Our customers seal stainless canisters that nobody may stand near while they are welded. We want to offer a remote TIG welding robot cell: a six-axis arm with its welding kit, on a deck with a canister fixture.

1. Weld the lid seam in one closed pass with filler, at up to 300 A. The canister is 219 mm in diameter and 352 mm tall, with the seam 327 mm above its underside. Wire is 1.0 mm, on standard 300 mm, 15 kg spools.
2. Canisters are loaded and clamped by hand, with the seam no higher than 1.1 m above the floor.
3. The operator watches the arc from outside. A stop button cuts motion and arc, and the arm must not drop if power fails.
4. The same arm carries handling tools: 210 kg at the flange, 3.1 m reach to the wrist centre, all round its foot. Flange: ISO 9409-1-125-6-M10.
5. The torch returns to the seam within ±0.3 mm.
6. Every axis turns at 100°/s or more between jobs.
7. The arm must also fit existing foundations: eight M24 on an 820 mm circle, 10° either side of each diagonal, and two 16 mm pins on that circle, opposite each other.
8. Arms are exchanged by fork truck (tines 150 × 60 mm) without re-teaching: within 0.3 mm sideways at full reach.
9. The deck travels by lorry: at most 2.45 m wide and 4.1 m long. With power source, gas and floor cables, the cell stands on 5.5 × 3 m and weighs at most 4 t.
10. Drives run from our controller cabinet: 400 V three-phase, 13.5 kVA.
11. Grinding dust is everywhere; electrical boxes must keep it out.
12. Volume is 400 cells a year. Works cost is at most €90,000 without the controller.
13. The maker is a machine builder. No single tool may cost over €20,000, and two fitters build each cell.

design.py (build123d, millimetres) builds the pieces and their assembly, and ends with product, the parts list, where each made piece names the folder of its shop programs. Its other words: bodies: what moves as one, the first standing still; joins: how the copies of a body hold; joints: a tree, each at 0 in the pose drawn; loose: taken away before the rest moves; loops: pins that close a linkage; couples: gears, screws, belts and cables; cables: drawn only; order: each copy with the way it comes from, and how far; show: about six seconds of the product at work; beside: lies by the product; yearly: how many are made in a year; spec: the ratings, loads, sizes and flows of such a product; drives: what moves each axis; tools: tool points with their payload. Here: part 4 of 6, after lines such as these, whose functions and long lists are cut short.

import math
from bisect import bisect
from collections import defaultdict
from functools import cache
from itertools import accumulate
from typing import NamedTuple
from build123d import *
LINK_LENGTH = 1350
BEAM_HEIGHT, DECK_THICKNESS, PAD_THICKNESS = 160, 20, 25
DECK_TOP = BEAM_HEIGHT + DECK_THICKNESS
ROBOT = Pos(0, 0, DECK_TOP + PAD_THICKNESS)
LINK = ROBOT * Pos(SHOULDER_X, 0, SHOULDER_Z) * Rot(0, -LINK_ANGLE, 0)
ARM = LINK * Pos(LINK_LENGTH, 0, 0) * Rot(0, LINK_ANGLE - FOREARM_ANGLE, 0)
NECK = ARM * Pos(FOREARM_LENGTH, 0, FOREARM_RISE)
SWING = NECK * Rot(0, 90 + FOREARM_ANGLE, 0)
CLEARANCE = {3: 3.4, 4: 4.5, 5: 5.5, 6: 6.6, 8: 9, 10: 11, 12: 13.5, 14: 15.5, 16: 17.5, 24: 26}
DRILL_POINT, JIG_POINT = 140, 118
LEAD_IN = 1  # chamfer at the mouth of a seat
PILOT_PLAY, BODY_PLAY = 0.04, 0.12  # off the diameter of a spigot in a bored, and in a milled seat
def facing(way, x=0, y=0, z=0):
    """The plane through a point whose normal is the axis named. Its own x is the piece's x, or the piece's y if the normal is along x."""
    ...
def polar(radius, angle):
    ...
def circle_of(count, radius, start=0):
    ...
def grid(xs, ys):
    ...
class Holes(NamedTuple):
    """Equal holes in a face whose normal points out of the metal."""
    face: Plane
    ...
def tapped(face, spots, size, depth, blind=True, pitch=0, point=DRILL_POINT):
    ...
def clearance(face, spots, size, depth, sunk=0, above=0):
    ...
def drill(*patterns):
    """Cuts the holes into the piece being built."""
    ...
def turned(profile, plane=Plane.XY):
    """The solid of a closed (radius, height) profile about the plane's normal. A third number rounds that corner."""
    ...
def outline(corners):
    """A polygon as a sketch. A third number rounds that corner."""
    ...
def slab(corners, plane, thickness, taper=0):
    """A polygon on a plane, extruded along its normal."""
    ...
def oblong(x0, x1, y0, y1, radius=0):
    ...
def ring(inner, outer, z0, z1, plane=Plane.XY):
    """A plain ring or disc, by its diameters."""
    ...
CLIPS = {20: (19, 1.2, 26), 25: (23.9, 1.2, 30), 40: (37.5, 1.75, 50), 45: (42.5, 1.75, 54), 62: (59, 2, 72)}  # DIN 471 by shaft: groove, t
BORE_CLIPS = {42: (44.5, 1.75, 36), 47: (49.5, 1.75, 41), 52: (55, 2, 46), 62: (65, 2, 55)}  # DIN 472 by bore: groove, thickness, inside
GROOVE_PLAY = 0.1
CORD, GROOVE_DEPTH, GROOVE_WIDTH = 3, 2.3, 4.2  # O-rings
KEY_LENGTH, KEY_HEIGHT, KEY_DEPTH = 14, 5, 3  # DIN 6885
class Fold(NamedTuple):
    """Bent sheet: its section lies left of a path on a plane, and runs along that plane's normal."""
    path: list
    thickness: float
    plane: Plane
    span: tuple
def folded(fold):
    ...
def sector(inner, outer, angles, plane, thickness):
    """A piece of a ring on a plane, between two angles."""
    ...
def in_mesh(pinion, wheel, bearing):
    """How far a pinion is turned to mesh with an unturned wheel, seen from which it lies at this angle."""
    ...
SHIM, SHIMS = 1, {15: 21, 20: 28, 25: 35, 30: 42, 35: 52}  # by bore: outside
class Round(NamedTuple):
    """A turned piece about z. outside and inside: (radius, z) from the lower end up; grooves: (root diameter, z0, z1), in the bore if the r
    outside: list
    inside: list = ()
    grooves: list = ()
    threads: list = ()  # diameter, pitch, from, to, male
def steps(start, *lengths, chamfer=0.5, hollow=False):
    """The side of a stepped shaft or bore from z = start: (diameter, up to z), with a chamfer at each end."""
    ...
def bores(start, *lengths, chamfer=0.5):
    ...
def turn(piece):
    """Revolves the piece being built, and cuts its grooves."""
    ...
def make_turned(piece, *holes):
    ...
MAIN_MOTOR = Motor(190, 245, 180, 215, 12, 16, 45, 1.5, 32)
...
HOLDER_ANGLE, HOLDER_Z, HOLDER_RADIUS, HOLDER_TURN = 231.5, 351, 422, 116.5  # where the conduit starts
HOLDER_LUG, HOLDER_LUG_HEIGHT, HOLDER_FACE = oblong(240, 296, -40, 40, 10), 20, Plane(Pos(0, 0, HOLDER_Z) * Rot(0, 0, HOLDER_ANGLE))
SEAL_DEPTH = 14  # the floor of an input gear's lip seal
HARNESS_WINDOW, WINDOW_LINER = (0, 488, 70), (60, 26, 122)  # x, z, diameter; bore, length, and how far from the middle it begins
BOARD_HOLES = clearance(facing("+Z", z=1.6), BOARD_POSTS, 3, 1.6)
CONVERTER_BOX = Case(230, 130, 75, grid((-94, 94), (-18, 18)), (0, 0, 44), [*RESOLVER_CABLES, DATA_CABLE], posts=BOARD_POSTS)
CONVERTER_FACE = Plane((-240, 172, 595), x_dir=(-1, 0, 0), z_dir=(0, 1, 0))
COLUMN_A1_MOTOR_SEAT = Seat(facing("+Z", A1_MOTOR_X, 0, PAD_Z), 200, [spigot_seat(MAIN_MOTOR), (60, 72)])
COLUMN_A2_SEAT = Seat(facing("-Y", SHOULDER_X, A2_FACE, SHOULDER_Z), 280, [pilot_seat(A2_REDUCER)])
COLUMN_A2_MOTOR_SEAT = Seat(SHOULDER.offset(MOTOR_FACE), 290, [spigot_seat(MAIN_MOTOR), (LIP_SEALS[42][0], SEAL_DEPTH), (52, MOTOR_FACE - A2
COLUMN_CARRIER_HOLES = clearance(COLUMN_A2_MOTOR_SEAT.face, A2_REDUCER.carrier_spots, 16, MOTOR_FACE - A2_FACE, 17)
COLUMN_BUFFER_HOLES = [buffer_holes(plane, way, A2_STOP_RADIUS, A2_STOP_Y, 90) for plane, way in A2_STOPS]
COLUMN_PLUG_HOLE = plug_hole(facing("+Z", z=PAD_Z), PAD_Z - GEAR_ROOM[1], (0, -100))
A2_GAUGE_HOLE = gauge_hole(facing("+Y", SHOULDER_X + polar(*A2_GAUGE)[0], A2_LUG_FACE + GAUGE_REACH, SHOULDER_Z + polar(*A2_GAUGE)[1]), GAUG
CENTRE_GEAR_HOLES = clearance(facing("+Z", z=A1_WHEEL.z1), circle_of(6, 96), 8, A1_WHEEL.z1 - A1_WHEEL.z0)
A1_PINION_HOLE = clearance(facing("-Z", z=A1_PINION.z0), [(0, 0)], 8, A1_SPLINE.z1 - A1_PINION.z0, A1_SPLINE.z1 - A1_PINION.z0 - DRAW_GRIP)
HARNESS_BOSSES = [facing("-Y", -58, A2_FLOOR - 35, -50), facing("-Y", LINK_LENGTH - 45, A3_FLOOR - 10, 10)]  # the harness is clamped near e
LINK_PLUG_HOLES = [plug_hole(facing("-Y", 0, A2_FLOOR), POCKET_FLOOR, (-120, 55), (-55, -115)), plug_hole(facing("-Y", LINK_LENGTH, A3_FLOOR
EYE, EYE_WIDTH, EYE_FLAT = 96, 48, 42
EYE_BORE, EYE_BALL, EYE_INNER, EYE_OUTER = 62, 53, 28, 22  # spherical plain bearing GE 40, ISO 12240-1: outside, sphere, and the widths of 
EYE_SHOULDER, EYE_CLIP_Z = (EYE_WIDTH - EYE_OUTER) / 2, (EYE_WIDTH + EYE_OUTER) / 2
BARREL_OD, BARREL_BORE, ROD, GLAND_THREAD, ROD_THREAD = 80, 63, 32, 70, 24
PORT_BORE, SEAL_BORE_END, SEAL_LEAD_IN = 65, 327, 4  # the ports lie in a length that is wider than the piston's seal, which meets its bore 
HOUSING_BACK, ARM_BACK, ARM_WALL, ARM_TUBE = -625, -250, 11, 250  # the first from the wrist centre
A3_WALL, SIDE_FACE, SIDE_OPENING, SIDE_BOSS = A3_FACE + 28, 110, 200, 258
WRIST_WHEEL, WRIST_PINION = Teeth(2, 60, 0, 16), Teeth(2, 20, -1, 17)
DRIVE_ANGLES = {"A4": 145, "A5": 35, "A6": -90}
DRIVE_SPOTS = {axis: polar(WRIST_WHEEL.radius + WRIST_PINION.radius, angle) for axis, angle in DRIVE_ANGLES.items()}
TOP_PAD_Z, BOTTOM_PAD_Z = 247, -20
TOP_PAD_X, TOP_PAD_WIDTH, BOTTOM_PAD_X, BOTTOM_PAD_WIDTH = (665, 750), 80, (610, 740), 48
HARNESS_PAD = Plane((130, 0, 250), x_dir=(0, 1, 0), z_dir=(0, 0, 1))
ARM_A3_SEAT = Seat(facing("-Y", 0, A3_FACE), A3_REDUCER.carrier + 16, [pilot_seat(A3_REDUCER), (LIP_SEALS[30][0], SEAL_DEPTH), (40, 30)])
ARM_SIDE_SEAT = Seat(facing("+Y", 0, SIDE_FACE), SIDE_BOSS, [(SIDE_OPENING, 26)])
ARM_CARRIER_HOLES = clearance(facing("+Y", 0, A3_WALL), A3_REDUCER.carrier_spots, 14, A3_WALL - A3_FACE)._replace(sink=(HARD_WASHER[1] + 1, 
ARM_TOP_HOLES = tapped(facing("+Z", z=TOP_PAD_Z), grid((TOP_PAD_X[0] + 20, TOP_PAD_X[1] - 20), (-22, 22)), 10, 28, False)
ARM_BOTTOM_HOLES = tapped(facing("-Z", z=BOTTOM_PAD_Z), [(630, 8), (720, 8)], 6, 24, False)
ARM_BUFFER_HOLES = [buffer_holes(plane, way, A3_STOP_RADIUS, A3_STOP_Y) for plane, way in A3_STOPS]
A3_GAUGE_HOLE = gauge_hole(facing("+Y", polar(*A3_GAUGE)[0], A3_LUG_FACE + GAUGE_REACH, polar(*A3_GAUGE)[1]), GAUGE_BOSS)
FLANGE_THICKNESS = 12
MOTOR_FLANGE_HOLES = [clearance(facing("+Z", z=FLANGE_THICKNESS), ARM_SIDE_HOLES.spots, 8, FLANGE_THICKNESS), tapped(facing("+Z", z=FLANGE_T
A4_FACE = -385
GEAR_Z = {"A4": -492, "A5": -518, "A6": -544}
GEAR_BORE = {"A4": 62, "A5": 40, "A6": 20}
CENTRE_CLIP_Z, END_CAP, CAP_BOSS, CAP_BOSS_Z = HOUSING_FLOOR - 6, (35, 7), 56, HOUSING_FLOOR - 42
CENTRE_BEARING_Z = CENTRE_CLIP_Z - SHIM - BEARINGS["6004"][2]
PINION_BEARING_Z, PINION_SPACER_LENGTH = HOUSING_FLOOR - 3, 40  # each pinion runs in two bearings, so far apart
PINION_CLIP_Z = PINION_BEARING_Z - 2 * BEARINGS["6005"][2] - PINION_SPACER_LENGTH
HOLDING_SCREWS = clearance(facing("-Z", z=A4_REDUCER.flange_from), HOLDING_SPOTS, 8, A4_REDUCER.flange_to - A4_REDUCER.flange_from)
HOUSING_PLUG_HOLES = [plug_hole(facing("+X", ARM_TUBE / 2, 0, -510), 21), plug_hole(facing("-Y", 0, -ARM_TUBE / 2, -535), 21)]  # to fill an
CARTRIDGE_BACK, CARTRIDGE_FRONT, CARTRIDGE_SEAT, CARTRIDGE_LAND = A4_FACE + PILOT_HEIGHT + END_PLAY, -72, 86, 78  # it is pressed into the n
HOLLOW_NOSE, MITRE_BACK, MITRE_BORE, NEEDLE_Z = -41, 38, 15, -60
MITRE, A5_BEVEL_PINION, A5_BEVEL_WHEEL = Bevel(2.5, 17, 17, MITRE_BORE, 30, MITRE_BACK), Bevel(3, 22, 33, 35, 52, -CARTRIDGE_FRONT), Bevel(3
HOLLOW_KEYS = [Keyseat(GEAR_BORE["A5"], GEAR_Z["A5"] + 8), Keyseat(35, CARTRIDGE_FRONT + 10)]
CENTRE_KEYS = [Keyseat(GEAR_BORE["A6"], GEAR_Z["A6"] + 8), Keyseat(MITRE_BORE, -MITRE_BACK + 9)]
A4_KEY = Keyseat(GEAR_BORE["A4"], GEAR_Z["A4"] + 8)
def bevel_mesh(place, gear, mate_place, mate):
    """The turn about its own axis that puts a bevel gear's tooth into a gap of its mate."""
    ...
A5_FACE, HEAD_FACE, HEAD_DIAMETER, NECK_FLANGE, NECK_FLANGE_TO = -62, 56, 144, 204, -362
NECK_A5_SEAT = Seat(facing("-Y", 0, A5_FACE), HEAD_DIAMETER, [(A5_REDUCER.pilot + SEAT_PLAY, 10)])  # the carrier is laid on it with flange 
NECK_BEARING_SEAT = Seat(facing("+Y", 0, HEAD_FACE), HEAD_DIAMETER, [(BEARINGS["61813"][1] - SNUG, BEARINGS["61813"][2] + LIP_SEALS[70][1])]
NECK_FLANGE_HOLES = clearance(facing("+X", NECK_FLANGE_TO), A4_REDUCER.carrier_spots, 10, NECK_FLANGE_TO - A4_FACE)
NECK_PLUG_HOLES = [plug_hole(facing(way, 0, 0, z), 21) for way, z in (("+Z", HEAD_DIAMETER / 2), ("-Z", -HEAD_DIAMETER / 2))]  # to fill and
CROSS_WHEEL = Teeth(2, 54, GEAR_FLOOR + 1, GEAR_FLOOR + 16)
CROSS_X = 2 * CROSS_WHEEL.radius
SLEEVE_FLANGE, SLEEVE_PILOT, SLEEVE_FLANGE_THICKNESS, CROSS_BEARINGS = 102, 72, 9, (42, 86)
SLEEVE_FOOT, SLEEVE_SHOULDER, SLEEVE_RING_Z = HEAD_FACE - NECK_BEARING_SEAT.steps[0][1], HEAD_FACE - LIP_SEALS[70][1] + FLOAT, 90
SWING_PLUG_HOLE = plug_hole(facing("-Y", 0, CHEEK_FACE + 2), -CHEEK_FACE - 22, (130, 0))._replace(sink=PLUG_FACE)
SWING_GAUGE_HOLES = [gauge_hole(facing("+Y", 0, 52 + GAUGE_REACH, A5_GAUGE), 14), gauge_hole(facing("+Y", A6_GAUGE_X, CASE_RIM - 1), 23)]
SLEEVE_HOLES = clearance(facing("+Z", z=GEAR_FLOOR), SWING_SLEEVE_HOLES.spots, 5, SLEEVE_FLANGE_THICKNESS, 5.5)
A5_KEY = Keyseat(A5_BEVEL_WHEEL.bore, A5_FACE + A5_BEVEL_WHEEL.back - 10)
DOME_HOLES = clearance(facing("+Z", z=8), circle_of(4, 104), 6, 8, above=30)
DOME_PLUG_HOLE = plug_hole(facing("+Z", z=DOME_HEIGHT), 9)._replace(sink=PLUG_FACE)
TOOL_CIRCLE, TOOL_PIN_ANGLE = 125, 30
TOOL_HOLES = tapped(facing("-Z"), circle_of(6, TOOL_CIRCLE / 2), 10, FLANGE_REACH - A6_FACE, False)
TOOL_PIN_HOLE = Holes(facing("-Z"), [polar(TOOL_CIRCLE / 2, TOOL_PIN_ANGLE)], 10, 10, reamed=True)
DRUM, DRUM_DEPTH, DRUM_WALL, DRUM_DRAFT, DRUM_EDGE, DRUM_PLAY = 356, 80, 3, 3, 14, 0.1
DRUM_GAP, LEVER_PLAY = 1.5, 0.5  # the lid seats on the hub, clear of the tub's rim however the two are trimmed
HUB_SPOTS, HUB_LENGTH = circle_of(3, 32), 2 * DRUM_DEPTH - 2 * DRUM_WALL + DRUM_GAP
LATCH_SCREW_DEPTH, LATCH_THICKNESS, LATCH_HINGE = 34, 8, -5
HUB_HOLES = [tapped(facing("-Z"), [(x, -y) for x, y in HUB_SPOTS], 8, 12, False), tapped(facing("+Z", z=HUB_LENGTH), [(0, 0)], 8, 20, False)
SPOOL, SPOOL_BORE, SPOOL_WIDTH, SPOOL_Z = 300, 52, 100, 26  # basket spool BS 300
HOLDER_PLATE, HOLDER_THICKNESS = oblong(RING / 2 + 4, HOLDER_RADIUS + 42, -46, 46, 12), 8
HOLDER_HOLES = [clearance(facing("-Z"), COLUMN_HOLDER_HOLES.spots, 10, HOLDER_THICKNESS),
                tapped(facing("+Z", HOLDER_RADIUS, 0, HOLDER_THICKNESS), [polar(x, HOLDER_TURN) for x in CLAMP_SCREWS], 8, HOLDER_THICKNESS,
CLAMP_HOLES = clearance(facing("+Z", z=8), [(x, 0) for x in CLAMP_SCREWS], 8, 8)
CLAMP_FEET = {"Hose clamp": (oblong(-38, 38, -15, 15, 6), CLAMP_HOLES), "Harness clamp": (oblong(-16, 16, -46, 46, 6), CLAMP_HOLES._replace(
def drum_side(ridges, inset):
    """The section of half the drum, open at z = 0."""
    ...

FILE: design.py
def make_latch_lever():
    """The ribbed lever across the drum's seam, drawn shut."""
    with BuildPart() as lever:
        add(slab(oblong(DRUM / 2 - 8, DRUM / 2 + 7, -32, 32), Plane.XY.offset(LATCH_HINGE), 65 - LATCH_HINGE))
        add([slab(oblong(DRUM / 2 + 7, DRUM / 2 + 15, y - 3, y + 3), Plane.XY.offset(5), 60) for y in (-29, -10, 10, 29)])
        add([turned(drum_side((), -LEVER_PLAY)), turned(drum_side((), -LEVER_PLAY)).rotate(Axis.X, 180)], mode=Mode.SUBTRACT)
    return lever.part


def make_hub_axle():
    return make_turned(Round(steps(0, (84, 14), (24, HUB_LENGTH - 18), (44, HUB_LENGTH))), *HUB_HOLES)


def make_hub_drum():
    return make_turned(Round(steps(14, (80, SPOOL_Z), (SPOOL_BORE, HUB_LENGTH - 18)), bores(14, (24.1, HUB_LENGTH - 18))))


def make_spool():
    return make_turned(Round(steps(0, (SPOOL, 4), (SPOOL - 30, SPOOL_WIDTH - 4), (SPOOL, SPOOL_WIDTH)), bores(0, (SPOOL_BORE, 6), (180, SPOOL_WIDTH - 6), (SPOOL_BORE, SPOOL_WIDTH))))


def make_hose_clamp(bore_d, outer, rise, foot, holes):
    """A holder for a conduit or a bundle, which runs along x; its hinged half is drawn shut."""
    side, top = outer / 2, rise + outer / 2
    with BuildPart() as clamp:
        add(slab(foot, Plane.XY, holes.depth))
        add(slab([(-15, 8), (15, 8), (15, rise / 4 + 1), (side, 0.57 * rise, 6), (side, top, 0.75 * side), (-side, top, 0.75 * side), (-side, 0.57 * rise, 6), (-15, rise / 4 + 1)], facing("+X", -16), 32))
        add(ring(0, bore_d, -20, 20, facing("+X", z=rise)), mode=Mode.SUBTRACT)
        drill(holes)
    return clamp.part


# ---------------------------------------------------------------- feeder and boom, in the forearm's coordinates
FEEDER_X, FEEDER_Y, FEEDER_Z, SHELF_Z, WEB_Y, WEB_THICKNESS = (878, 1150), (-338, -160), (-86, 119), -100, -152, 6
FEEDER_WINDOW = [(909, 94, 6), (1113, 92, 6), (1073, -52, 10), (969, -50, 10)]
COUPLINGS, TORCH_OUTLET = [(-205, 132), (-205, 166), (-205, 200)], (-280, -2)
BOOM, BOOM_WALL, BOOM_X, BOOM_FOOT_THICKNESS = 50, 3, (870, 1580), 15
BOOM_Y, BOOM_Z = WEB_Y + BOOM / 2, TOP_PAD_Z + BOOM_FOOT_THICKNESS + BOOM / 2
BRACKET_FOLD = Fold([(FEEDER_Y[0] + 8, SHELF_Z - WEB_THICKNESS), (WEB_Y, SHELF_Z - WEB_THICKNESS), (WEB_Y, BOOM_Z + BOOM / 2 + 6)], WEB_THICKNESS, facing("+X"), (BOOM_X[0], FEEDER_X[1] + 10))
BRACKET_NOTCH = [(1120, 340), (1120, 200), (1170, 120), (1170, 340)]
FEEDER_SPOTS = grid((FEEDER_X[0] + 35, FEEDER_X[1] - 35), (-FEEDER_Y[0] - 35, -FEEDER_Y[1] + 30))
SHELF_HOLES = clearance(facing("-Z", z=SHELF_Z - WEB_THICKNESS), FEEDER_SPOTS, 8, WEB_THICKNESS)
FEEDER_HOLES = tapped(facing("-Z", z=SHELF_Z), FEEDER_SPOTS, 8, 16, False)
DOOR_HOLES = clearance(facing("-Y", 0, FEEDER_Y[0] - 3), [(1020, -75), (1128, -75)], 4, 3)
FEEDER_DOOR_HOLES = tapped(facing("-Y", 0, FEEDER_Y[0]), DOOR_HOLES.spots, 4, 8, False)
BOOM_FOOT = [(TOP_PAD_X[0], 42, 10), (TOP_PAD_X[0], -42, 10), (BOOM_X[0], WEB_Y), (1060, WEB_Y), (1060, WEB_Y + BOOM + 14, 10), (810, 42, 10)]
BOOM_FOOT_HOLES = clearance(facing("+Z", z=BOOM_FOOT_THICKNESS), ARM_TOP_HOLES.spots, 10, BOOM_FOOT_THICKNESS)
BOOM_TIP, BOOM_TIP_THICKNESS = oblong(-44, 44, -32, 32, 6), 10
BOOM_TIP_HOLES = tapped(facing("+Z", z=BOOM_TIP_THICKNESS), CLAMP_HOLES.spots, 8, BOOM_TIP_THICKNESS, False)
PANEL_Y, PANEL_THICKNESS = 23, 3
PANEL_FOLD = Fold([(-24, BOTTOM_PAD_Z), (PANEL_Y, BOTTOM_PAD_Z), (PANEL_Y, -168)][::-1], PANEL_THICKNESS, facing("+X"), (520, 820))
PANEL_OUTLINE = [(600, 0), (600, -40), (530, -108, 8), (566, -168, 8), (812, -168, 8), (812, -128, 8), (750, -40), (750, 0)]
PANEL_SOCKET = (640, -85)
PANEL_HOLES = [clearance(facing("-Z", z=BOTTOM_PAD_Z - PANEL_THICKNESS), ARM_BOTTOM_HOLES.spots, 6, PANEL_THICKNESS),
               Holes(facing("-Y", 0, PANEL_Y - PANEL_THICKNESS), [*[(x, -142) for x in (590, 640, 690, 735, 780)], (715, -88), PANEL_SOCKET], SOCKETS["Data socket"][2] + 0.5, PANEL_THICKNESS)]


def make_feeder_bracket():
    with BuildPart() as bracket:
        add(folded(BRACKET_FOLD))
        add(slab(BRACKET_NOTCH, facing("-Y", 0, WEB_Y + 1), WEB_THICKNESS + 2), mode=Mode.SUBTRACT)
        drill(SHELF_HOLES)
    return bracket.part


def make_boom():
    with BuildPart() as boom:
        with BuildSketch(Plane.YZ):
            RectangleRounded(BOOM, BOOM, 2 * BOOM_WALL)
            RectangleRounded(BOOM - 2 * BOOM_WALL, BOOM - 2 * BOOM_WALL, BOOM_WALL, mode=Mode.SUBTRACT)
        extrude(amount=BOOM_X[1] - BOOM_X[0])
    return boom.part

def make_socket_panel():
    with BuildPart() as panel:
        add(folded(PANEL_FOLD))
        add(slab(PANEL_OUTLINE, facing("-Y", 0, 40), 80), mode=Mode.INTERSECT)
        drill(*PANEL_HOLES)
    return panel.part


def make_feeder():
    with BuildPart() as feeder:
        add(slab(oblong(*FEEDER_X, *FEEDER_Z, 6), facing("-Y", 0, FEEDER_Y[1]), FEEDER_Y[1] - FEEDER_Y[0]))
        add(slab(oblong(FEEDER_X[0] + 12, FEEDER_X[1] - 12, FEEDER_Z[0] + 22, FEEDER_Z[1] - 12, 6), facing("-Y", 0, FEEDER_Y[0] + 70), 70), mode=Mode.SUBTRACT)
        add([ring(0, 37, 0, 26, facing("-Y", x, FEEDER_Y[0] + 70, TORCH_OUTLET[1] + z)) for x, z in grid((985, 1045), (-19, 19))])
        add([slab(oblong(x - 20, x + 20, FEEDER_Y[0] + 12, FEEDER_Y[1] - 6), facing("+Z", z=SHELF_Z), FEEDER_Z[0] - SHELF_Z) for x in (FEEDER_X[0] + 35, FEEDER_X[1] - 35)])
        add(slab(oblong(COUPLINGS[0][0] - 18, COUPLINGS[0][0] + 18, FEEDER_Z[1] - 2, COUPLINGS[-1][1] + 20), facing("+X", 1085), 5))
        add([ring(0, 14, 0, 5, facing("+X", FEEDER_X[1], y, z)) for y, z in ((-215, -25), (-190, -25), (-190, -55), (-255, 55))])
        add(turned([(0, 0), (17, 0), (17, 30), (28, 30), (26, 150, 8), (21, 175), (0, 175)], facing("+X", FEEDER_X[1], *TORCH_OUTLET)))
        add([ring(0, 14, -30, 30, facing("+X", 1085, y, z)) for y, z in COUPLINGS], mode=Mode.SUBTRACT)
        drill(FEEDER_HOLES, FEEDER_DOOR_HOLES)
    return feeder.part


def make_feeder_door():
    with BuildPart() as door:
        with BuildSketch(facing("-Y", 0, FEEDER_Y[0])):
            add(outline(oblong(*FEEDER_X, *FEEDER_Z, 6)))
            add(outline(FEEDER_WINDOW), mode=Mode.SUBTRACT)
        extrude(amount=DOOR_HOLES.depth)
        drill(DOOR_HOLES)
    return door.part


def make_feeder_window():
    with BuildPart() as pane:
        add(slab(FEEDER_WINDOW, facing("-Y", 0, FEEDER_Y[0]), 2))
    return pane.part


def make_coupling():
    return make_turned(Round(steps(-70, (12, -45), (20, 0), (14, 5), (22, 40), (16, 75))))


# ---------------------------------------------------------------- torch head: the tool flange's face is z = 0; the arc burns toward -y
CHANGER_SPLIT, CHANGER_FOOT, POST_FOOT, BLOCK_FOOT = -54, -84, -250, -310
ARC_X, ARC_Y, ARC_Z, ARC_GAP, TORCH_BODY, NOZZLE = 96, -45, -290, 2.5, 26, 16
WORK_CENTRE = (ARC_X, ARC_Y - ARC_GAP - CANISTER / 2)
CHANGER_HOLES = clearance(facing("-Z", z=-20), TOOL_HOLES.spots, 10, 20, above=70)
# The changer is centred by its spigot. Its pin is a diamond pin, which bears only across the line to the spigot
CHANGER_PIN, CHANGER_PIN_HEIGHT = [(4, 0), (1.2, 5), (-1.2, 5), (-4, 0), (-1.2, -5), (1.2, -5)], 8
CHANGER_PIN_FOOT = Plane(Rot(0, 0, -TOOL_PIN_ANGLE) * Pos(TOOL_CIRCLE / 2, 0, 0))
CHANGER_POST_HOLES = tapped(facing("-Z", z=CHANGER_FOOT), circle_of(6, 60, 30), 8, 18, False)
TORCH_POST = Round([(33, POST_FOOT), (34, POST_FOOT + 1), (34, -122), (48, CHANGER_FOOT - 12), (71, CHANGER_FOOT - 12), (72, CHANGER_FOOT - 11), (72, CHANGER_FOOT), (30 - PILOT_PLAY / 2, CHANGER_FOOT), (30 - PILOT_PLAY / 2, CHANGER_FOOT + 3), (29, CHANGER_FOOT + 4)])
POST_FLANGE_HOLES = clearance(facing("-Z", z=CHANGER_FOOT - 12), CHANGER_POST_HOLES.spots, 8, 12)
POST_FOOT_HOLES = tapped(facing("-Z", z=POST_FOOT), [(-16, -6), (16, -6)], 8, 18, point=JIG_POINT)
DOWEL, DOWEL_SPOTS = (6, 16), [(-16, 20), (16, 20)]  # they locate the torch block
POST_DOWEL_HOLES = Holes(facing("-Z", z=POST_FOOT), [(x, -y) for x, y in DOWEL_SPOTS], DOWEL[0], DOWEL[1] / 2 + 1, blind=True, reamed=True, point=JIG_POINT)
BLOCK_DOWEL_HOLES = POST_DOWEL_HOLES._replace(face=facing("+Z", z=POST_FOOT), spots=DOWEL_SPOTS)
BLOCK_X, BLOCK_Y = (-48, 122), (-20, 34)
BLOCK_POST_HOLES = clearance(facing("-Z", z=BLOCK_FOOT), POST_FOOT_HOLES.spots, 8, POST_FOOT - BLOCK_FOOT, 9)
BLOCK_TORCH_HOLE = Holes(facing("-Y", 0, BLOCK_Y[0]), [(ARC_X, ARC_Z)], TORCH_BODY, BLOCK_Y[1] - BLOCK_Y[0], reamed=True)
BLOCK_SET_HOLE = tapped(facing("+Z", z=POST_FOOT), [(ARC_X, 8)], 8, POST_FOOT - ARC_Z - TORCH_BODY / 2 + 1, False)
GUIDE_SPOTS, CAMERA_SPOTS, GUIDE_Y = [(-38, ARC_Z + 13), (-38, ARC_Z - 13)], [(-32, -260), (32, -260)], -32
BLOCK_FRONT_HOLES = tapped(facing("-Y", 0, BLOCK_Y[0]), [*GUIDE_SPOTS, *CAMERA_SPOTS], 5, 12)
GUIDE_HOLES, CAMERA_HOLES = (clearance(facing("-Y", 0, BLOCK_Y[0] - 22), spots, 5, 22) for spots in (GUIDE_SPOTS, CAMERA_SPOTS))
SHIELD_ARC, SHIELD_HEIGHT, SHIELD_RADII = (36, 96), 72, (113, 131)
SHIELD_SET_HOLE = tapped(facing("+Z", z=ARC_Z + SHIELD_HEIGHT / 2), [(ARC_X, ARC_Y + 12)], 6, (SHIELD_HEIGHT - NOZZLE) / 2 + 1, False)
WIRE_ANGLE, WIRE_STICK_OUT = 15, 18
POOL = Plane((ARC_X, ARC_Y - ARC_GAP, ARC_Z), z_dir=(*polar(1, 180 - WIRE_ANGLE), 0))  # its normal points back along the filler wire
GUIDE_BEND = (GUIDE_Y - POOL.origin.Y) / math.sin(math.radians(WIRE_ANGLE))
SIGHT_RISE, SIGHT_TURN, LENS = 30, 135, (14, 56, 80)  # the camera looks into the seam from 38 degrees off the canister's wall: its lens's diameter, and from where to where it lies
LENS_SLOT, LENS_SLOT_FLOOR, LENS_ARM, SIGHT_WINDOW = (39, 78), -276, (41, 55), 8  # the lens lies in a slot across the torch block, and looks through a window in the gas shield
SIGHT = Plane(POOL.origin, z_dir=(*polar(math.cos(math.radians(SIGHT_RISE)), SIGHT_TURN), math.sin(math.radians(SIGHT_RISE))))


def make_changer_master():
    with BuildPart() as master:
        turn(Round(steps(CHANGER_SPLIT, (150, -44), (168, -18), (158, 0), (80 - PILOT_PLAY, 6))))
        add(slab(oblong(-175, -70, -42, 42, 5), facing("+Z", z=-46), 40))
        add([ring(0, 16, 0, 22, facing("-X", -175, y, -26)) for y in (-24, 0, 24)])
        add(ring(0, TOOL_PIN_HOLE.d - PILOT_PLAY, 0, CHANGER_PIN_HEIGHT, CHANGER_PIN_FOOT) & slab(CHANGER_PIN, CHANGER_PIN_FOOT, CHANGER_PIN_HEIGHT))
        drill(CHANGER_HOLES, *[Holes(Plane((*polar(84, angle), -44), z_dir=(*polar(1, angle), 0)), [(0, 0)], 14, 7) for angle in range(-135, 136, 30)])
    return master.part


def make_changer_plate():
    with BuildPart() as plate:
        turn(Round(steps(CHANGER_FOOT, (176, CHANGER_SPLIT), chamfer=1), bores(CHANGER_FOOT, (60, CHANGER_FOOT + 6), (0, CHANGER_SPLIT))))
        add(slab(oblong(-160, -75, -42, 42, 5), facing("+Z", z=CHANGER_FOOT + 2), 28))
        drill(CHANGER_HOLES, CHANGER_POST_HOLES)
    return plate.part


def make_torch_block():
    with BuildPart() as block:
        add(slab(oblong(*BLOCK_X, *BLOCK_Y), Plane.XY.offset(BLOCK_FOOT), POST_FOOT - BLOCK_FOOT))
        add(slab(oblong(*LENS_SLOT, *BLOCK_Y), Plane.XY.offset(LENS_SLOT_FLOOR), POST_FOOT - LENS_SLOT_FLOOR), mode=Mode.SUBTRACT)
        drill(BLOCK_POST_HOLES, BLOCK_TORCH_HOLE, BLOCK_SET_HOLE, BLOCK_FRONT_HOLES, BLOCK_DOWEL_HOLES)
    return block.part


def make_torch():
    """Along z from the electrode's tip. Its collar stops on the back of the block, which sets the tool point."""
    body, collar = TORCH_BODY / 2 - 0.03, BLOCK_Y[1] - ARC_Y
    return make_turned(Round([(0.3, 0), (1.6, 3), (1.6, 6), (NOZZLE / 2, 6), (NOZZLE / 2, 25), (body, 25), (body, collar), (body + 3, collar), (body + 3, collar + 6), (body, collar + 6), (body, 105), (9, 110), (9, 135)]))


def make_wire_guide():
    with BuildPart() as guide:
        add(slab(oblong(-48, -26, ARC_Z - 20, ARC_Z + 20, 3), facing("-Y", 0, BLOCK_Y[0]), 22))
        add(turned([(0, -155), (8, -155), (8, -60), (6, -60), (6, 20), (9, 20), (9, 44), (0, 44)], facing("+X", 0, GUIDE_Y, ARC_Z)))
        add(turned([(0, WIRE_STICK_OUT), (2, WIRE_STICK_OUT), (5, WIRE_STICK_OUT + 16), (5, GUIDE_BEND), (0, GUIDE_BEND)], POOL))
        drill(GUIDE_HOLES)
    return guide.part


def make_camera():
    with BuildPart() as camera:
        add(slab(oblong(-40, LENS_ARM[1], -268, POST_FOOT - 1, 3), facing("-Y", 0, BLOCK_Y[0]), 22))
        add(slab(oblong(*LENS_ARM, -262, POST_FOOT + 6, 2), facing("-Y", 0, 8), 8 - BLOCK_Y[0] + 10))
        add(slab(oblong(-22, 22, POST_FOOT - 4, POST_FOOT + 52, 5), facing("-Y", 0, -35), 42))
        add(ring(14, 28, 0, 14, facing("-Y", 0, -77, POST_FOOT + 28)))
        add(ring(0, *LENS, SIGHT))
        drill(CAMERA_HOLES, Holes(SIGHT.offset(LENS[1]).reverse(), [(0, 0)], LENS[0] - 3, 2))
    return camera.part


def make_gas_shield():
    """A trailing shield, curved to the canister."""
    (inner, outer), foot = SHIELD_RADII, ARC_Z - SHIELD_HEIGHT / 2
    with BuildPart() as shield:
        add(sector(inner, outer, SHIELD_ARC, facing("+Z", *WORK_CENTRE, foot), SHIELD_HEIGHT))
        add(sector(inner - 5, outer - 8, (SHIELD_ARC[0] + 4, SHIELD_ARC[1] - 14), facing("+Z", *WORK_CENTRE, foot + 14), SHIELD_HEIGHT - 28), mode=Mode.SUBTRACT)
        add([ring(0, NOZZLE + 0.1, -30, 30, facing("+Y", ARC_X, ARC_Y, ARC_Z)), ring(0, 8, 0, 30, POOL), ring(0, SIGHT_WINDOW, 0, 40, SIGHT)], mode=Mode.SUBTRACT)
        drill(SHIELD_SET_HOLE)
    return shield.part


# ---------------------------------------------------------------- where each copy goes, in the order of assembly
PLACES, BODIES, JOINS = defaultdict(list), defaultdict(list, frame=[]), []
ORIGIN, FLIP = Location(), Rot(180, 0, 0)


def point(place, *offset):
    return [round(v, 3) for v in (place * Pos(*offset or (0, 0, 0))).position]


def way_of(place, way="+Z"):
    return [round(v, 6) for v in (place * facing(way).location * Pos(0, 0, 1)).position - place.position]


def on(frame, plane):
    return frame * plane.location


def put(piece, body, *places):
    """Lists copies of a piece on a body, and gives their names."""
    names = [f"{piece}-{len(PLACES[piece]) + k + 1}" for k in range(len(places))]
    PLACES[piece] += places
    BODIES[body] += names
    return names


def join(kind, copies, *others):
    JOINS.extend([copy, other, kind] for copy in copies for other in others)


class Bench:
    """What is built up in one place, step by step. Pieces come along an axis of their own, and belong to its body unless another is named."""

    def __init__(self, name, body):
        self.name, self.body, self.steps = name, body, []

    def take(self, names, place=ORIGIN, way="+Z", travel=0):
        self.steps.append({"put": names, **({"from": way_of(place, way), "travel": travel} if self.steps else {})})
        return names

    def steer(self, piece, place, *moves, body=None):
        """Fits a copy that leaves its place by several moves, given in its own coordinates."""
        names = put(piece, body or self.body, place)
        self.steps.append({"put": names, "path": [[round(v, 3) for v in (place * Pos(*move)).position - place.position] for move in moves]})
        return names

    def from_the_side(self, piece, frame, holes, lift, above=0):
        """Fits copies that come in from outside their circle, and drop into their holes."""
        for seat, spot in zip(holes.seats(), holes.spots):
            self.steer(piece, frame * seat * Pos(0, 0, above), (0, 0, lift), tuple(Vector(spot) * 0.6))

    def fit(self, piece, *places, way="+Z", travel=60, body=None):
        names = put(piece, body or self.body, *places)
        for direction in dict.fromkeys(tuple(way_of(place, way)) for place in places):
            alike = [(name, place) for name, place in zip(names, places) if tuple(way_of(place, way)) == direction]
            self.take([name for name, _ in alike], alike[0][1], way, travel)
        return names

    def mount(self, bench, place, way="+Z", travel=300):
        self.steps += [{"group": bench.name, "steps": bench.steps}, {"put": [f"@{bench.name}"], "from": way_of(place, way), "travel": travel}]

    def screw(self, frame, holes, length, body=None):
        size = next(size for size, d in CLEARANCE.items() if d == holes.d)
        return self.fit(f"Screw M{size}x{length}", *[frame * seat for seat in holes.seats()], travel=length + size + 6 + sum(holes.sink[1:]), body=body)

    def bolt(self, frame, holes, length):
        self.from_the_side("Washer M24", frame, holes, 20)
        self.from_the_side(f"Bolt M24x{length}", frame, holes, length + 15, WASHER[2])

    def bearing(self, size, place, inner_body, outer_body, way="+Z", travel=60):
        return self.take(put(f"Bearing {size} inner ring", inner_body, place) + put(f"Bearing {size} outer ring", outer_body, place), place, way, travel)

    def key(self, frame, seat):
        return self.fit(f"Key {seat.width}x{KEY_HEIGHT}x{KEY_LENGTH}", frame * seat.place, travel=12)

    def clip(self, shaft, place, way, travel=30):
        return self.fit(f"Circlip {shaft}", place * Pos(0, 0, -CLIPS[shaft][1] * (way == "-Z")), way=way, travel=travel)

    def bore_clip(self, bore_d, place, way, travel=40, body=None):
        return self.fit(f"Bore circlip {bore_d}", place * Pos(0, 0, -BORE_CLIPS[bore_d][1] * (way == "-Z")), way=way, travel=travel, body=body)

    def slide_rings(self, frame, seals, way):
        """Guide bands are strips that are wound in; the rod's seal goes in folded, and opens in its groove; the others are sprung in."""
        for piece, (*_, starts) in seals.items():
            places = [frame * Pos(0, 0, z + GROOVE_PLAY) for z in starts]
            if piece.endswith("band") or piece == "Rod seal":
                self.steps.append({"put": put(piece, self.body, *places), "in_place": "wound" if piece.endswith("band") else "opened"})
            else:
                self.fit(piece, *places, way=way, travel=40)

    def back_up_ring(self, piece, place):
        """It is cut, and is wound into its groove."""
        self.steps.append({"put": put(piece, self.body, place), "in_place": "wound"})

    def eye_bearing(self, place, eye, spacer, pin_body):
        middle = place * Pos(0, 0, EYE_WIDTH / 2)
        _, outer = self.take(put("Eye bearing inner ring", pin_body, middle) + put("Eye bearing outer ring", self.body, middle), middle, travel=40)
        join("press", [outer], eye)
        join("snap", self.bore_clip(EYE_BORE, place * Pos(0, 0, EYE_CLIP_Z), "+Z", 20), eye)
        self.fit(spacer, *[middle * side * Pos(0, 0, EYE_INNER / 2) for side in (ORIGIN, FLIP)], travel=20, body=pin_body)

    def clamp(self, piece, place, length):
        self.fit(piece, place, travel=30)
        self.screw(place, CLAMP_FEET[piece][1], length)

    def gauges(self, frame, *patterns):
        self.fit("Gauge cartridge", *[frame * holes.seats()[0] for holes in patterns], travel=GAUGE[3] + 5)

    def taper_plugs(self, frame, *patterns):
        self.fit("Taper plug", *[frame * place for holes in patterns for place in holes.places(1)], travel=20)

    def buffers(self, frame, patterns):
        for place in (on(frame, holes.face) for holes in patterns):
            plate, pad = self.take(put("Buffer plate", self.body, place) + put("Buffer pad", self.body, place * Pos(0, 0, BUFFER_PLATE)), place, travel=15)
            join("glue", [pad], plate)
            self.screw(place, BUFFER_SCREWS, 20)

    def shim(self, bore_d, place, way, travel=40):
        return self.fit(f"Shim {bore_d}x{SHIMS[bore_d]}", place, way=way, travel=travel)

    def bevel_shim(self, gear, apex):
        return self.shim(gear.bore, apex * Pos(0, 0, gear.back - SHIM), "-Z")

    def lug(self, kind, place, length):
        screw, palm, _ = LUGS[kind]
        self.fit(kind, place, travel=20)
        self.screw(place, clearance(facing("+Z", z=palm), [(0, 0)], screw, palm), length)

    def plug(self, frame, holes):
        self.fit("Oil plug", *[frame * seat for seat in holes.seats()], travel=20)


def motor_parts(kind, motor, case, rotor, body, axis):
    """The copies of one motor; its rotor comes first."""
    front, rear = (case * Pos(0, 0, motor_layout(motor)[k][0]) for k in (0, 3))
    return [*put(f"{kind} motor rotor", f"{axis} rotor", rotor), *put(f"{kind} motor bearing", body, front, rear),
            *[name for part in ("case", "stator", "brake", "resolver") for name in put(f"{kind} motor {part}", body, case)]]


def reducer_parts(axis, unit, case, case_body, carrier, carrier_body):
    first, second, width, _, disc = reducer_layout(unit)
    return [*put(f"{axis} reducer case", case_body, case), *put(f"{axis} reducer bearing", case_body, case * Pos(0, 0, first), case * Pos(0, 0, second)),
            *put(f"{axis} reducer carrier", carrier_body, carrier),
            *[name for z in unit.journals_at for name in put(f"{axis} reducer input bearing", carrier_body, carrier * Pos(0, 0, z))],
            *put(f"{axis} reducer disc", carrier_body, carrier * Pos(0, 0, first + width + 0.5), carrier * Pos(0, 0, first + width + disc + 1) * Rot(0, 0, 180))]


def case_o_ring(bench, axis, unit, case, body):
    for z in case_rings(unit):
        bench.fit(f"{axis} case O-ring", case * Pos(0, 0, z), way="-Z" if z < unit.flange_from else "+Z", travel=unit.length, body=body)


def face_o_ring(bench, axis, carrier, body):
    bench.fit(f"{axis} face O-ring", carrier * Pos(0, 0, GROOVE_DEPTH / 2), way="-Z", travel=20, body=body)


def panel_socket(bench, kind, place, sheet):
    bench.fit(kind, place, travel=40)
    bench.fit(f"{kind} nut", place * Pos(0, 0, -sheet), way="-Z", travel=25)


def fit_tray(bench, name, case, place, grommet):
    tray = bench.fit(f"{name} tray", place, travel=80)
    bench.screw(place, case.wall_holes, 20)
    join("press", bench.fit(grommet, place * Pos(*case.entry[:2], 0), travel=20), *tray)


def fit_hood(bench, name, case, place):
    bench.fit(f"{name} gasket", place * Pos(0, 0, case.rim), travel=20)
    hood = Bench(f"{name} hood".lower(), bench.body)
    hood.fit(f"{name} hood", place * Pos(0, 0, case.depth - HOOD_SHEET))
    for kind, (x, y, _) in zip(SOCKETS, case.openings):
        panel_socket(hood, kind, place * Pos(x, y, case.depth), HOOD_SHEET)
    bench.mount(hood, place, travel=40)
    bench.screw(place, case.lid_holes, 12)


def motor_with_input(bench, axis, kind, motor, at, carrier, reach):
    """Screws the reducer's input gear into a motor on the bench, and fits the two as one. A seal under the screw's head keeps the oil out of the gear's bore."""
    unit, pair = REDUCERS[axis], Bench(f"{axis} motor", f"{axis} rotor")
    pair.take(motor_parts(kind, motor, at * Rot(0, 0, 90), at, bench.body, axis))
    pair.fit(f"{axis} reducer input", carrier, travel=40)
    hole = draw_hole(unit, motor, reach)
    pair.fit("Bonded seal", carrier * hole.seats()[0], travel=hole.sink[1] + 10)
    pair.screw(carrier * Pos(0, 0, BONDED_SEAL[2]), hole, DRAW_GRIP + 15)
    bench.mount(pair, at, travel=reach + unit.length + 20)


CASE_HOLES = {"A1": case_holes(A1_REDUCER), "A2": case_holes(A2_REDUCER, sunk=14.5), "A3": case_holes(A3_REDUCER, sunk=12.5), "A4": case_holes(A4_REDUCER),
              "A5": case_holes(A5_REDUCER, True, 8.5), "A6": case_holes(A6_REDUCER, sunk=19)}
CARRIER_HOLES = {"A1": carrier_holes(A1_REDUCER, 36), "A2": carrier_holes(A2_REDUCER, 38), "A3": carrier_holes(A3_REDUCER, 32), "A4": carrier_holes(A4_REDUCER, 14),
                 "A5": clearance(facing("+Z", z=A5_REDUCER.length), A5_REDUCER.carrier_spots, 8, A5_REDUCER.length, 8.5), "A6": carrier_holes(A6_REDUCER, 17)}
A5_DISC_HOLES = clearance(facing("+Z", z=20), A5_REDUCER.carrier_spots, 8, 20)
REDUCERS = {"A1": A1_REDUCER, "A2": A2_REDUCER, "A3": A3_REDUCER, "A4": A4_REDUCER, "A5": A5_REDUCER, "A6": A6_REDUCER}
O_RINGS = {**{f"{axis} case O-ring": unit.body - 5 for axis, unit in REDUCERS.items()}, **{f"{axis} face O-ring": unit.pilot + 12 for axis, unit in REDUCERS.items() if axis != "A5"},
           "Tube O-ring": TUBE_SEAT - 5, "Sleeve O-ring": SLEEVE_PILOT - 5, "Cylinder O-ring": PORT_BORE - 5, "Rod O-ring": ROD - 1}
A2_REACH, A3_REACH = MOTOR_FACE - A2_FACE, SIDE_FACE + FLANGE_THICKNESS - A3_FACE

# the deck, welded, and the fixture on it
cell, DECK = Bench("cell", "frame"), Pos(DECK_X, DECK_Y, 0)
across = lambda x: DECK * Pos(x - BEAM_FLANGE / 2, -INNER_BEAMS, BEAM_HEIGHT / 2) * Rot(0, 0, 90) * Rot(90, 0, 0)
long_beams = cell.fit("Long beam", *[DECK * Rot(0, 0, a) * Pos(-PLATE_LENGTH, -y, BEAM_HEIGHT / 2) * Rot(90, 0, 0) for y in (INNER_BEAMS, OUTER_BEAMS) for a in (0, 180)], way="+Y", travel=200)
cross_beams = cell.fit("Cross beam", *map(across, CROSS_BEAMS), way="+Y", travel=200)
join("weld", cross_beams + cell.fit("Seam beam", across(0), way="+Y", travel=200), *long_beams[:2])
for k, (angle, piece) in enumerate(((0, "Fixture plate"), (180, "Robot plate"))):
    half = DECK * Rot(0, 0, angle) * Pos(0, 0, BEAM_HEIGHT)
    plates = [(cell.fit(piece, half), half, DECK_ANCHOR_WAYS)]
    join("weld", plates[0][0], *long_beams[:2], *[beam for beam, x in zip(cross_beams, CROSS_BEAMS) if (x < 0) == bool(k)])
    for side in (0, 1):
        place = half * Pos(PLATE_LENGTH / 2, 0, 0) * Rot(0, 0, 180 * (1 - side)) * Pos(-PLATE_LENGTH / 2, (PLATE_WIDTH + SIDE_WIDTH) / 2, 0)
        plates.append((cell.fit("Side plate", place), place, SIDE_ANCHOR_WAYS))
        join("weld", plates[-1][0], *long_beams[(side + k) % 2::2])
    for plate, place, ways in plates:
        join("press", cell.fit("Anchor cap", *[place * spot for spot in ways.places(ANCHOR_CAP)], travel=20), *plate)
    cell.fit("Countersunk screw M8x30", *[half * place for place in SEAM_HOLES.places()])
PADS = [Pos(0, 0, DECK_TOP) * Rot(0, 0, angle) for angle in PAD_ANGLES]
pads = cell.fit("Base pad", *PADS)
join("weld", pads, "Robot plate-1")
for piece, pad, place in zip(("Locating pin", "Flattened locating pin"), pads[1::2], PADS[1::2]):
    join("press", cell.fit(piece, place * PAD_PIN_HOLE.places()[0], travel=20), pad)
for length, spots in TAPES.items():
    for x, y, angle in spots:
        under = "Fixture plate-1" if abs(y - DECK_Y) < PLATE_WIDTH / 2 else "Side plate-2"
        join("glue", cell.fit(f"Tread tape {length}", Pos(x, y, DECK_TOP) * Rot(0, 0, angle), travel=20), under)

FIXTURE, TABLE_FACE = Pos(FIXTURE_X, DECK_Y, DECK_TOP), Pos(FIXTURE_X, DECK_Y, TABLE_TOP)
fixture = Bench("fixture", "frame")
foot = fixture.fit("Fixture foot", FIXTURE)
pedestal = fixture.fit("Pedestal", FIXTURE * Pos(0, 0, FOOT_THICKNESS))
gussets = fixture.fit("Gusset", *[FIXTURE * Rot(0, 0, 90 * k) * on(ORIGIN, facing("-Y", PIPE / 2, GUSSET_THICKNESS / 2, FOOT_THICKNESS)) for k in range(4)], way="+X", travel=300)
table = fixture.fit("Table", TABLE_FACE * Pos(0, 0, -TABLE_THICKNESS))
join("weld", pedestal + gussets, *foot, *table)
join("weld", gussets, *pedestal)
join("weld", fixture.fit("Clamp sleeve", TABLE_FACE), *table)
cell.mount(fixture, FIXTURE, travel=100)
cell.screw(FIXTURE, FOOT_HOLES, 45)
SHOE_AT = on(TABLE_FACE, facing("+Y", 0, CANISTER / 2, JACK_HEIGHT))
SHOE_NUT = SHOE_AT * Pos(0, 0, (PIPE - CANISTER) / 2)
RETURN_LUG = SHOE_NUT * Pos(0, 0, NUT[2]) * Rot(0, 0, 90)
cell.fit("Return shoe", SHOE_AT, way="-Z", travel=SHOE_LENGTH)
for piece, place in (("Nut M12", SHOE_NUT), ("Return lug", RETURN_LUG), ("Nut M12", RETURN_LUG * Pos(0, 0, LUGS["Return lug"][1]))):
    cell.fit(piece, place, travel=35)
for place in (TABLE_FACE * Rot(0, 0, 90 * k) for k in range(4)):
    cell.take(put("Toggle clamp", "frame", place) + put("Toggle grip", "frame", place), place, "+X", 60)
    cell.screw(place, TOGGLE_SCREWS, 16)
cell.fit("Canister", TABLE_FACE, travel=SLEEVE_HEIGHT + 20, body="canister")
cell.fit("Bolt M12x60", *[TABLE_FACE * Rot(0, 0, 90 * k) * on(ORIGIN, facing("+X", CANISTER / 2 + 60, 0, JACK_HEIGHT)) for k in (0, 2, 3)], travel=50)

# A1: the bearing is pressed onto the centre gear; the reducer with these goes under the column, and the base under both
A1_AT = ROBOT * Pos(0, 0, BASE_TOP)
reducer = Bench("A1 reducer", "column")
reducer.take(reducer_parts("A1", A1_REDUCER, A1_AT, "column", A1_AT, "frame") + put("A1 reducer input", "A1 input", ROBOT))
case_o_ring(reducer, "A1", A1_REDUCER, A1_AT, "column")
face_o_ring(reducer, "A1", A1_AT, "frame")
gear = Bench("centre gear", "A1 input")
wheel = gear.fit("Centre gear", ROBOT)
inner, _ = gear.bearing("61822", ROBOT * Pos(0, 0, GEAR_BEARING_Z), "A1 input", "column")
join("press", [inner], *wheel)
reducer.mount(gear, ROBOT, travel=60)
reducer.screw(ROBOT, CENTRE_GEAR_HOLES, 30, "A1 input")
tower = Bench("base and column", "column")
tower.fit("Column", ROBOT)
tower.mount(reducer, ROBOT, "-Z", 200)
tower.screw(A1_AT, CASE_HOLES["A1"], 35)
base, slider, STOP_AT = Bench("base", "frame"), Bench("trailing stop", "trailing stop"), ROBOT * Pos(STOP_X, 0, STOP_Z)
along_rails = lambda y: [on(STOP_AT, facing(way, x, side * y)) for x in RAIL_SPOTS for way, side in (("+Y", 1), ("-Y", -1))]  # each faces the nearer ear
base.fit("Base", ROBOT)
base.taper_plugs(ROBOT, BASE_PLUG_HOLE)
base.gauges(ROBOT, A1_GAUGE_HOLE)
block = slider.fit("Trailing stop", STOP_AT)
join("press", slider.fit("Rail bush", *along_rails(STOP_LENGTH / 2 - LEAD_IN - RAIL_BUSH[1]), travel=35), *block)
base.mount(slider, STOP_AT, travel=80)
rings = base.fit("Rail buffer", *along_rails(STOP_EAR_INSIDE - RAIL_BUFFER[1]), way="-Z", travel=20)
rails = base.fit("Stop rail", *along_rails(0)[::2], travel=2 * RAIL_CLIP_Z + 20)
for k, place in enumerate(along_rails(RAIL_CLIP_Z)):
    join("press", [rings[k]], rails[k // 2])
    join("snap", base.clip(RAIL, place, "+Z", 15), rails[k // 2])
tower.mount(base, ROBOT, "-Z", 80)
tower.screw(ROBOT, BASE_CARRIER_HOLES, 60, "frame")
tube, TUBE_FOOT = Bench("cable tube", "frame"), ROBOT * Pos(0, 0, BASE_CEILING) * FLIP
join("weld", tube.fit("Cable tube", ROBOT), *tube.fit("Tube flange", TUBE_FOOT, travel=20))
tube.fit("Tube O-ring", ROBOT * Pos(0, 0, TUBE_RING_Z), travel=260)
tower.mount(tube, ROBOT, "-Z", 500)
join("press", ["Cable tube-1"], "Base-1")
tower.screw(TUBE_FOOT, TUBE_HOLES, 16, "frame")
join("press", tower.fit("Lip seal 90", ROBOT * Pos(0, 0, PAD_Z) * FLIP, way="-Z", travel=60), "Column-1")
cell.mount(tower, ROBOT, travel=100)
cell.bolt(ROBOT, FOUNDATION_HOLES, 55)
for side, piece in ((-1, "Right fork slot"), (1, "Left fork slot")):
    for x in FORK_X:
        cell.fit(piece, ROBOT * Pos(x, 0, FORK_PAD_Z), way="-Y" if side < 0 else "+Y", travel=260)
        seats = [ROBOT * Pos(x, 0, FORK_PAD_Z) * seat for seat in fork_holes(side).seats()]
        cell.fit("Washer M12", *seats, travel=15)
        cell.fit("Bolt M12x30", *[seat * Pos(0, 0, FORK_WASHER[2]) for seat in seats], travel=40)
CONNECTORS = on(ROBOT, CONNECTOR_FACE)
fit_tray(cell, "Connector box", CONNECTOR_BOX, CONNECTORS, "Harness grommet")
EARTH_LUG = CONNECTORS * Pos(*CONNECTOR_BOX.earth[0], CASE_FLOOR)
cell.lug("Earth lug", EARTH_LUG, 25)
fit_hood(cell, "Connector box", CONNECTOR_BOX, CONNECTORS)

cell.body = "column"
A1_MOTOR, A1_TURN = on(ROBOT, COLUMN_A1_MOTOR_SEAT.face), Rot(0, 0, in_mesh(A1_PINION, A1_WHEEL, 180))
motor = Bench("A1 motor", "A1 rotor")
motor.take(motor_parts("Main", MAIN_MOTOR, A1_MOTOR * Rot(0, 0, 90), A1_MOTOR * A1_TURN, "column", "A1"))
motor.fit("A1 pinion", ROBOT * Pos(A1_MOTOR_X, 0, 0) * A1_TURN, way="-Z")
motor.screw(ROBOT * Pos(A1_MOTOR_X, 0, 0), A1_PINION_HOLE, DRAW_GRIP + 15)
cell.mount(motor, A1_MOTOR, travel=320)
cell.screw(A1_MOTOR, motor_holes(MAIN_MOTOR), 30)
cell.taper_plugs(ROBOT, COLUMN_PLUG_HOLE)
cell.gauges(ROBOT, A2_GAUGE_HOLE)
join("press", cell.fit("Window liner", on(ROBOT, facing("-Y", HARNESS_WINDOW[0], -WINDOW_LINER[2], HARNESS_WINDOW[1]))), "Column-1")
HOLDER = on(ROBOT, HOLDER_FACE) * Pos(0, 0, -HOLDER_THICKNESS)
HOLDER_CLAMP = HOLDER * Pos(HOLDER_RADIUS, 0, HOLDER_THICKNESS) * Rot(0, 0, HOLDER_TURN)
cell.fit("Conduit bracket", HOLDER, way="+X", travel=60)
cell.screw(HOLDER, HOLDER_HOLES[0], 25)
cell.clamp("Hose clamp", HOLDER_CLAMP, 16)
cell.buffers(ROBOT, COLUMN_BUFFER_HOLES)
CONVERTER = on(ROBOT, CONVERTER_FACE)
fit_tray(cell, "Converter box", CONVERTER_BOX, CONVERTER, "Grommet")
cell.fit("Converter board", CONVERTER * Pos(0, 0, POST_TOP), travel=70)
cell.screw(CONVERTER * Pos(0, 0, POST_TOP), BOARD_HOLES, 6)
fit_hood(cell, "Converter box", CONVERTER_BOX, CONVERTER)

# A2 and A3: the link arm takes both reducers on the bench
A2_CASE, A2_CARRIER = on(LINK, facing("-Y", 0, A2_FACE)), on(ROBOT, COLUMN_A2_SEAT.face)
A3_CASE, A3_CARRIER = on(LINK, facing("-Y", LINK_LENGTH, A3_FACE)), on(ARM, ARM_A3_SEAT.face)
link = Bench("link arm", "link")
link.fit("Link arm", LINK)
for axis, unit, case, carrier, body in (("A2", A2_REDUCER, A2_CASE, A2_CARRIER, "column"), ("A3", A3_REDUCER, A3_CASE, A3_CARRIER, "arm")):
    reducer = Bench(f"{axis} reducer", "link")
    reducer.take(reducer_parts(axis, unit, case, "link", carrier, body))
    case_o_ring(reducer, axis, unit, case, "link")
    face_o_ring(reducer, axis, carrier, body)
    link.mount(reducer, case, "-Z", 160)
    link.screw(case, CASE_HOLES[axis], 35)
link.taper_plugs(LINK, *LINK_PLUG_HOLES)
for face in HARNESS_BOSSES:
    link.clamp("Harness clamp", on(LINK, face), 20)
cell.mount(link, A2_CASE, travel=260)
cell.screw(ROBOT, COLUMN_CARRIER_HOLES, 50)
A2_MOTOR = on(ROBOT, COLUMN_A2_MOTOR_SEAT.face)
join("press", cell.fit("Lip seal 42", A2_MOTOR * Pos(0, 0, LIP_SEALS[42][1] - SEAL_DEPTH) * FLIP, way="-Z", travel=50), "Column-1")
motor_with_input(cell, "A2", "Main", MAIN_MOTOR, A2_MOTOR, A2_CARRIER, A2_REACH)
cell.screw(A2_MOTOR, motor_holes(MAIN_MOTOR), 35)

cell.body = "arm"
forearm = Bench("forearm", "arm")
join("press", forearm.fit("Forearm", ARM), *forearm.fit("Lip seal 30", A3_CARRIER * Pos(0, 0, -SEAL_DEPTH), travel=30))
forearm.buffers(ARM, ARM_BUFFER_HOLES)
forearm.gauges(ARM, A3_GAUGE_HOLE)
forearm.clamp("Harness clamp", on(ARM, HARNESS_PAD), 25)
cell.mount(forearm, ARM, "+Y", 420)
cell.fit("Hard washer M14", *[ARM * seat for seat in ARM_CARRIER_HOLES.seats()], travel=30)
cell.screw(ARM * Pos(0, HARD_WASHER[2], 0), ARM_CARRIER_HOLES, 50)
SIDE_FLANGE = on(ARM, ARM_SIDE_SEAT.face)
A3_MOTOR = SIDE_FLANGE * Pos(0, 0, FLANGE_THICKNESS)
cell.fit("Motor flange", SIDE_FLANGE)
cell.screw(SIDE_FLANGE, MOTOR_FLANGE_HOLES[0], 25)
motor_with_input(cell, "A3", "Elbow", ELBOW_MOTOR, A3_MOTOR, A3_CARRIER, A3_REACH)
cell.screw(A3_MOTOR, motor_holes(ELBOW_MOTOR), 30)

# the wrist, on the bench: shafts into the neck, then the A4 reducer and the three wheels
WRIST, A4_AT = on(NECK, facing("+X")), on(NECK, facing("-X", A4_FACE))
shafts = Bench("hollow shaft", "A5 shaft")
hollow = shafts.fit("Hollow shaft", WRIST)
join("press", shafts.fit("Needle bearing", WRIST * Pos(0, 0, NEEDLE_Z), travel=30), *hollow)
front_rings = shafts.bearing("61909", WRIST * Pos(0, 0, CARTRIDGE_FRONT - 12), "A5 shaft", "neck")
cartridge = shafts.fit("Bearing cartridge", WRIST, way="-Z", travel=480, body="neck")
rear_rings = shafts.bearing("61909", WRIST * Pos(0, 0, CARTRIDGE_BACK), "A5 shaft", "neck", "-Z", 170)
join("press", [front_rings[0], rear_rings[0]], *hollow)
join("snap", shafts.clip(45, WRIST * Pos(0, 0, CARTRIDGE_BACK), "-Z", 160), *hollow)
shafts.bevel_shim(A5_BEVEL_PINION, WRIST * FLIP)
shafts.key(WRIST, HOLLOW_KEYS[1])
join("press", shafts.fit("A5 bevel pinion", WRIST * FLIP, way="-Z"), *hollow)
centre = shafts.fit("Centre shaft", WRIST, way="-Z", travel=520, body="A6 shaft")
shafts.body = "A6 shaft"
shafts.key(WRIST, CENTRE_KEYS[1])
join("press", shafts.fit("Mitre gear", WRIST * FLIP, way="-Z", travel=40), *centre)
wrist = Bench("wrist", "neck")
wrist.fit("Wrist neck", NECK)
wrist.taper_plugs(NECK, *NECK_PLUG_HOLES)
wrist.mount(shafts, WRIST, "-Z", 400)
join("press", cartridge, "Wrist neck-1")
reducer = Bench("A4 reducer", "arm")
reducer.take(reducer_parts("A4", A4_REDUCER, A4_AT, "arm", A4_AT, "neck") + put("A4 reducer input", "A4 input", WRIST))
case_o_ring(reducer, "A4", A4_REDUCER, A4_AT, "arm")
face_o_ring(reducer, "A4", A4_AT, "neck")
wrist.mount(reducer, A4_AT, travel=200)
wrist.from_the_side("Screw M10x35", NECK, NECK_FLANGE_HOLES, 45)
for axis, body, shaft, seat in (("A4", "A4 input", "A4 reducer input-1", A4_KEY), ("A5", "A5 shaft", hollow[0], HOLLOW_KEYS[0]), ("A6", "A6 shaft", centre[0], CENTRE_KEYS[0])):
    wrist.body = body
    wrist.key(WRIST, seat)
    wheel = wrist.fit(f"{axis} wheel", WRIST * Pos(0, 0, GEAR_Z[axis]), way="-Z", travel=110)
    if axis != "A6":
        join("press", wheel, shaft)
        join("snap", wrist.clip(GEAR_BORE[axis], WRIST * Pos(0, 0, GEAR_Z[axis]), "-Z", 90), shaft)
wrist.shim(GEAR_BORE["A6"], WRIST * Pos(0, 0, GEAR_Z["A6"] - SHIM), "-Z")
wrist.fit("Thrust ring", WRIST, way="-Z", travel=30)

# the housing with the three pinions closes the wrist, and holds the centre shaft before its mitre gear meets its mate
PINIONS = {axis: WRIST * Pos(*DRIVE_SPOTS[axis], 0) * Rot(0, 0, in_mesh(WRIST_PINION, WRIST_WHEEL, angle)) for axis, angle in DRIVE_ANGLES.items()}
housing = Bench("wrist housing", "arm")
casing = housing.fit("Wrist housing", WRIST)
_, outer = housing.bearing("6004", WRIST * Pos(0, 0, CENTRE_BEARING_Z), "A6 shaft", "arm", travel=160)
join("press", [outer], *casing)
housing.shim(30, WRIST * Pos(0, 0, CENTRE_CLIP_Z - SHIM), "+Z", 150)
join("snap", housing.bore_clip(BEARINGS["6004"][1], WRIST * Pos(0, 0, CENTRE_CLIP_Z), "+Z", 150), *casing)
housing.taper_plugs(WRIST, *HOUSING_PLUG_HOLES)
for axis, place in PINIONS.items():
    housing.body = f"{axis} rotor"
    pinion = housing.fit(f"{axis} pinion", place, travel=190)
    for z in (PINION_BEARING_Z - BEARINGS["6005"][2], PINION_CLIP_Z):
        inner, outer = housing.bearing("6005", place * Pos(0, 0, z), housing.body, "arm", "-Z", 100)
        join("press", [inner], *pinion)
        join("press", [outer], *casing)
        if z > PINION_CLIP_Z:
            housing.fit("Pinion spacer", place * Pos(0, 0, z - PINION_SPACER_LENGTH), way="-Z", travel=90)
    join("snap", housing.clip(25, place * Pos(0, 0, PINION_CLIP_Z), "-Z", 40), *pinion)
    join("snap", housing.bore_clip(BEARINGS["6005"][1], place * Pos(0, 0, PINION_CLIP_Z), "-Z", body="arm"), *casing)
    join("press", housing.fit("Lip seal 25", place * Pos(0, 0, HOUSING_BACK - 4), way="-Z", travel=25, body="arm"), *casing)
wrist.mount(housing, WRIST, "-Z", 170)
wrist.screw(A4_AT, HOLDING_SCREWS, 35, "arm")
SHAFT_END = WRIST * Pos(0, 0, CENTRE_BEARING_Z) * FLIP
wrist.fit("End washer", SHAFT_END, travel=70)
wrist.fit("Screw M8x20", SHAFT_END * Pos(0, 0, END_WASHER[2]), travel=80)
join("press", wrist.fit("End cap", WRIST * Pos(0, 0, CAP_BOSS_Z + LEAD_IN), way="-Z", travel=50, body="arm"), *casing)

# the swing body round the neck's head
A5_CARRIER, A5_CASE, FAR_CHEEK = on(NECK, NECK_A5_SEAT.face), on(SWING, facing("-Y", 0, A5_FACE)), on(SWING, facing("+Y"))
wrist.body = "swing"
_, outer = wrist.bearing("61813", on(NECK, facing("+Y", 0, SLEEVE_FOOT)), "swing", "neck", travel=30)
join("press", [outer] + wrist.fit("Lip seal 70", on(NECK, NECK_BEARING_SEAT.face) * FLIP, way="-Z", travel=20, body="neck"), "Wrist neck-1")
wrist.fit("Swing body", SWING, way="+X", travel=220)
sleeve = Bench("bearing sleeve", "swing")
sleeve.fit("Bearing sleeve", FAR_CHEEK)
sleeve.fit("Sleeve O-ring", FAR_CHEEK * Pos(0, 0, SLEEVE_RING_Z), way="-Z")
wrist.mount(sleeve, FAR_CHEEK, travel=100)
wrist.screw(FAR_CHEEK, SLEEVE_HOLES, 12)
reducer = Bench("A5 reducer", "A5 input")
A5_APEX = on(NECK, facing("-Y"))
A5_TURN = bevel_mesh(A5_APEX, A5_BEVEL_WHEEL, WRIST * FLIP, A5_BEVEL_PINION)
reducer.take(reducer_parts("A5", A5_REDUCER, A5_CASE, "swing", A5_CARRIER, "neck") + put("A5 reducer input", "A5 input", A5_CARRIER * A5_TURN))
case_o_ring(reducer, "A5", A5_REDUCER, A5_CASE, "swing")
reducer.bevel_shim(A5_BEVEL_WHEEL, A5_APEX)
reducer.key(A5_CARRIER * A5_TURN, A5_KEY)
join("press", reducer.fit("A5 bevel wheel", A5_APEX * A5_TURN, way="-Z"), "A5 reducer input-1")
wrist.mount(reducer, A5_CASE, travel=110)
wrist.screw(A5_CARRIER, CARRIER_HOLES["A5"], 75, "neck")
wrist.screw(A5_CASE, CASE_HOLES["A5"], 25)
DOME = A5_CASE * Pos(0, 0, A5_REDUCER.flange_to)
wrist.fit("Dome", DOME, travel=30)
wrist.screw(DOME, DOME_HOLES, 20)
wrist.plug(DOME, DOME_PLUG_HOLE)
wrist.plug(SWING, SWING_PLUG_HOLE)
wrist.gauges(SWING, SWING_GAUGE_HOLES[0])
CROSS_TURN = bevel_mesh(FAR_CHEEK, MITRE, WRIST * FLIP, MITRE)
CROSS = [FAR_CHEEK * CROSS_TURN, FAR_CHEEK * Pos(CROSS_X, 0, 0) * Rot(0, 0, in_mesh(CROSS_WHEEL, CROSS_WHEEL, 0)) * CROSS_TURN.inverse()]
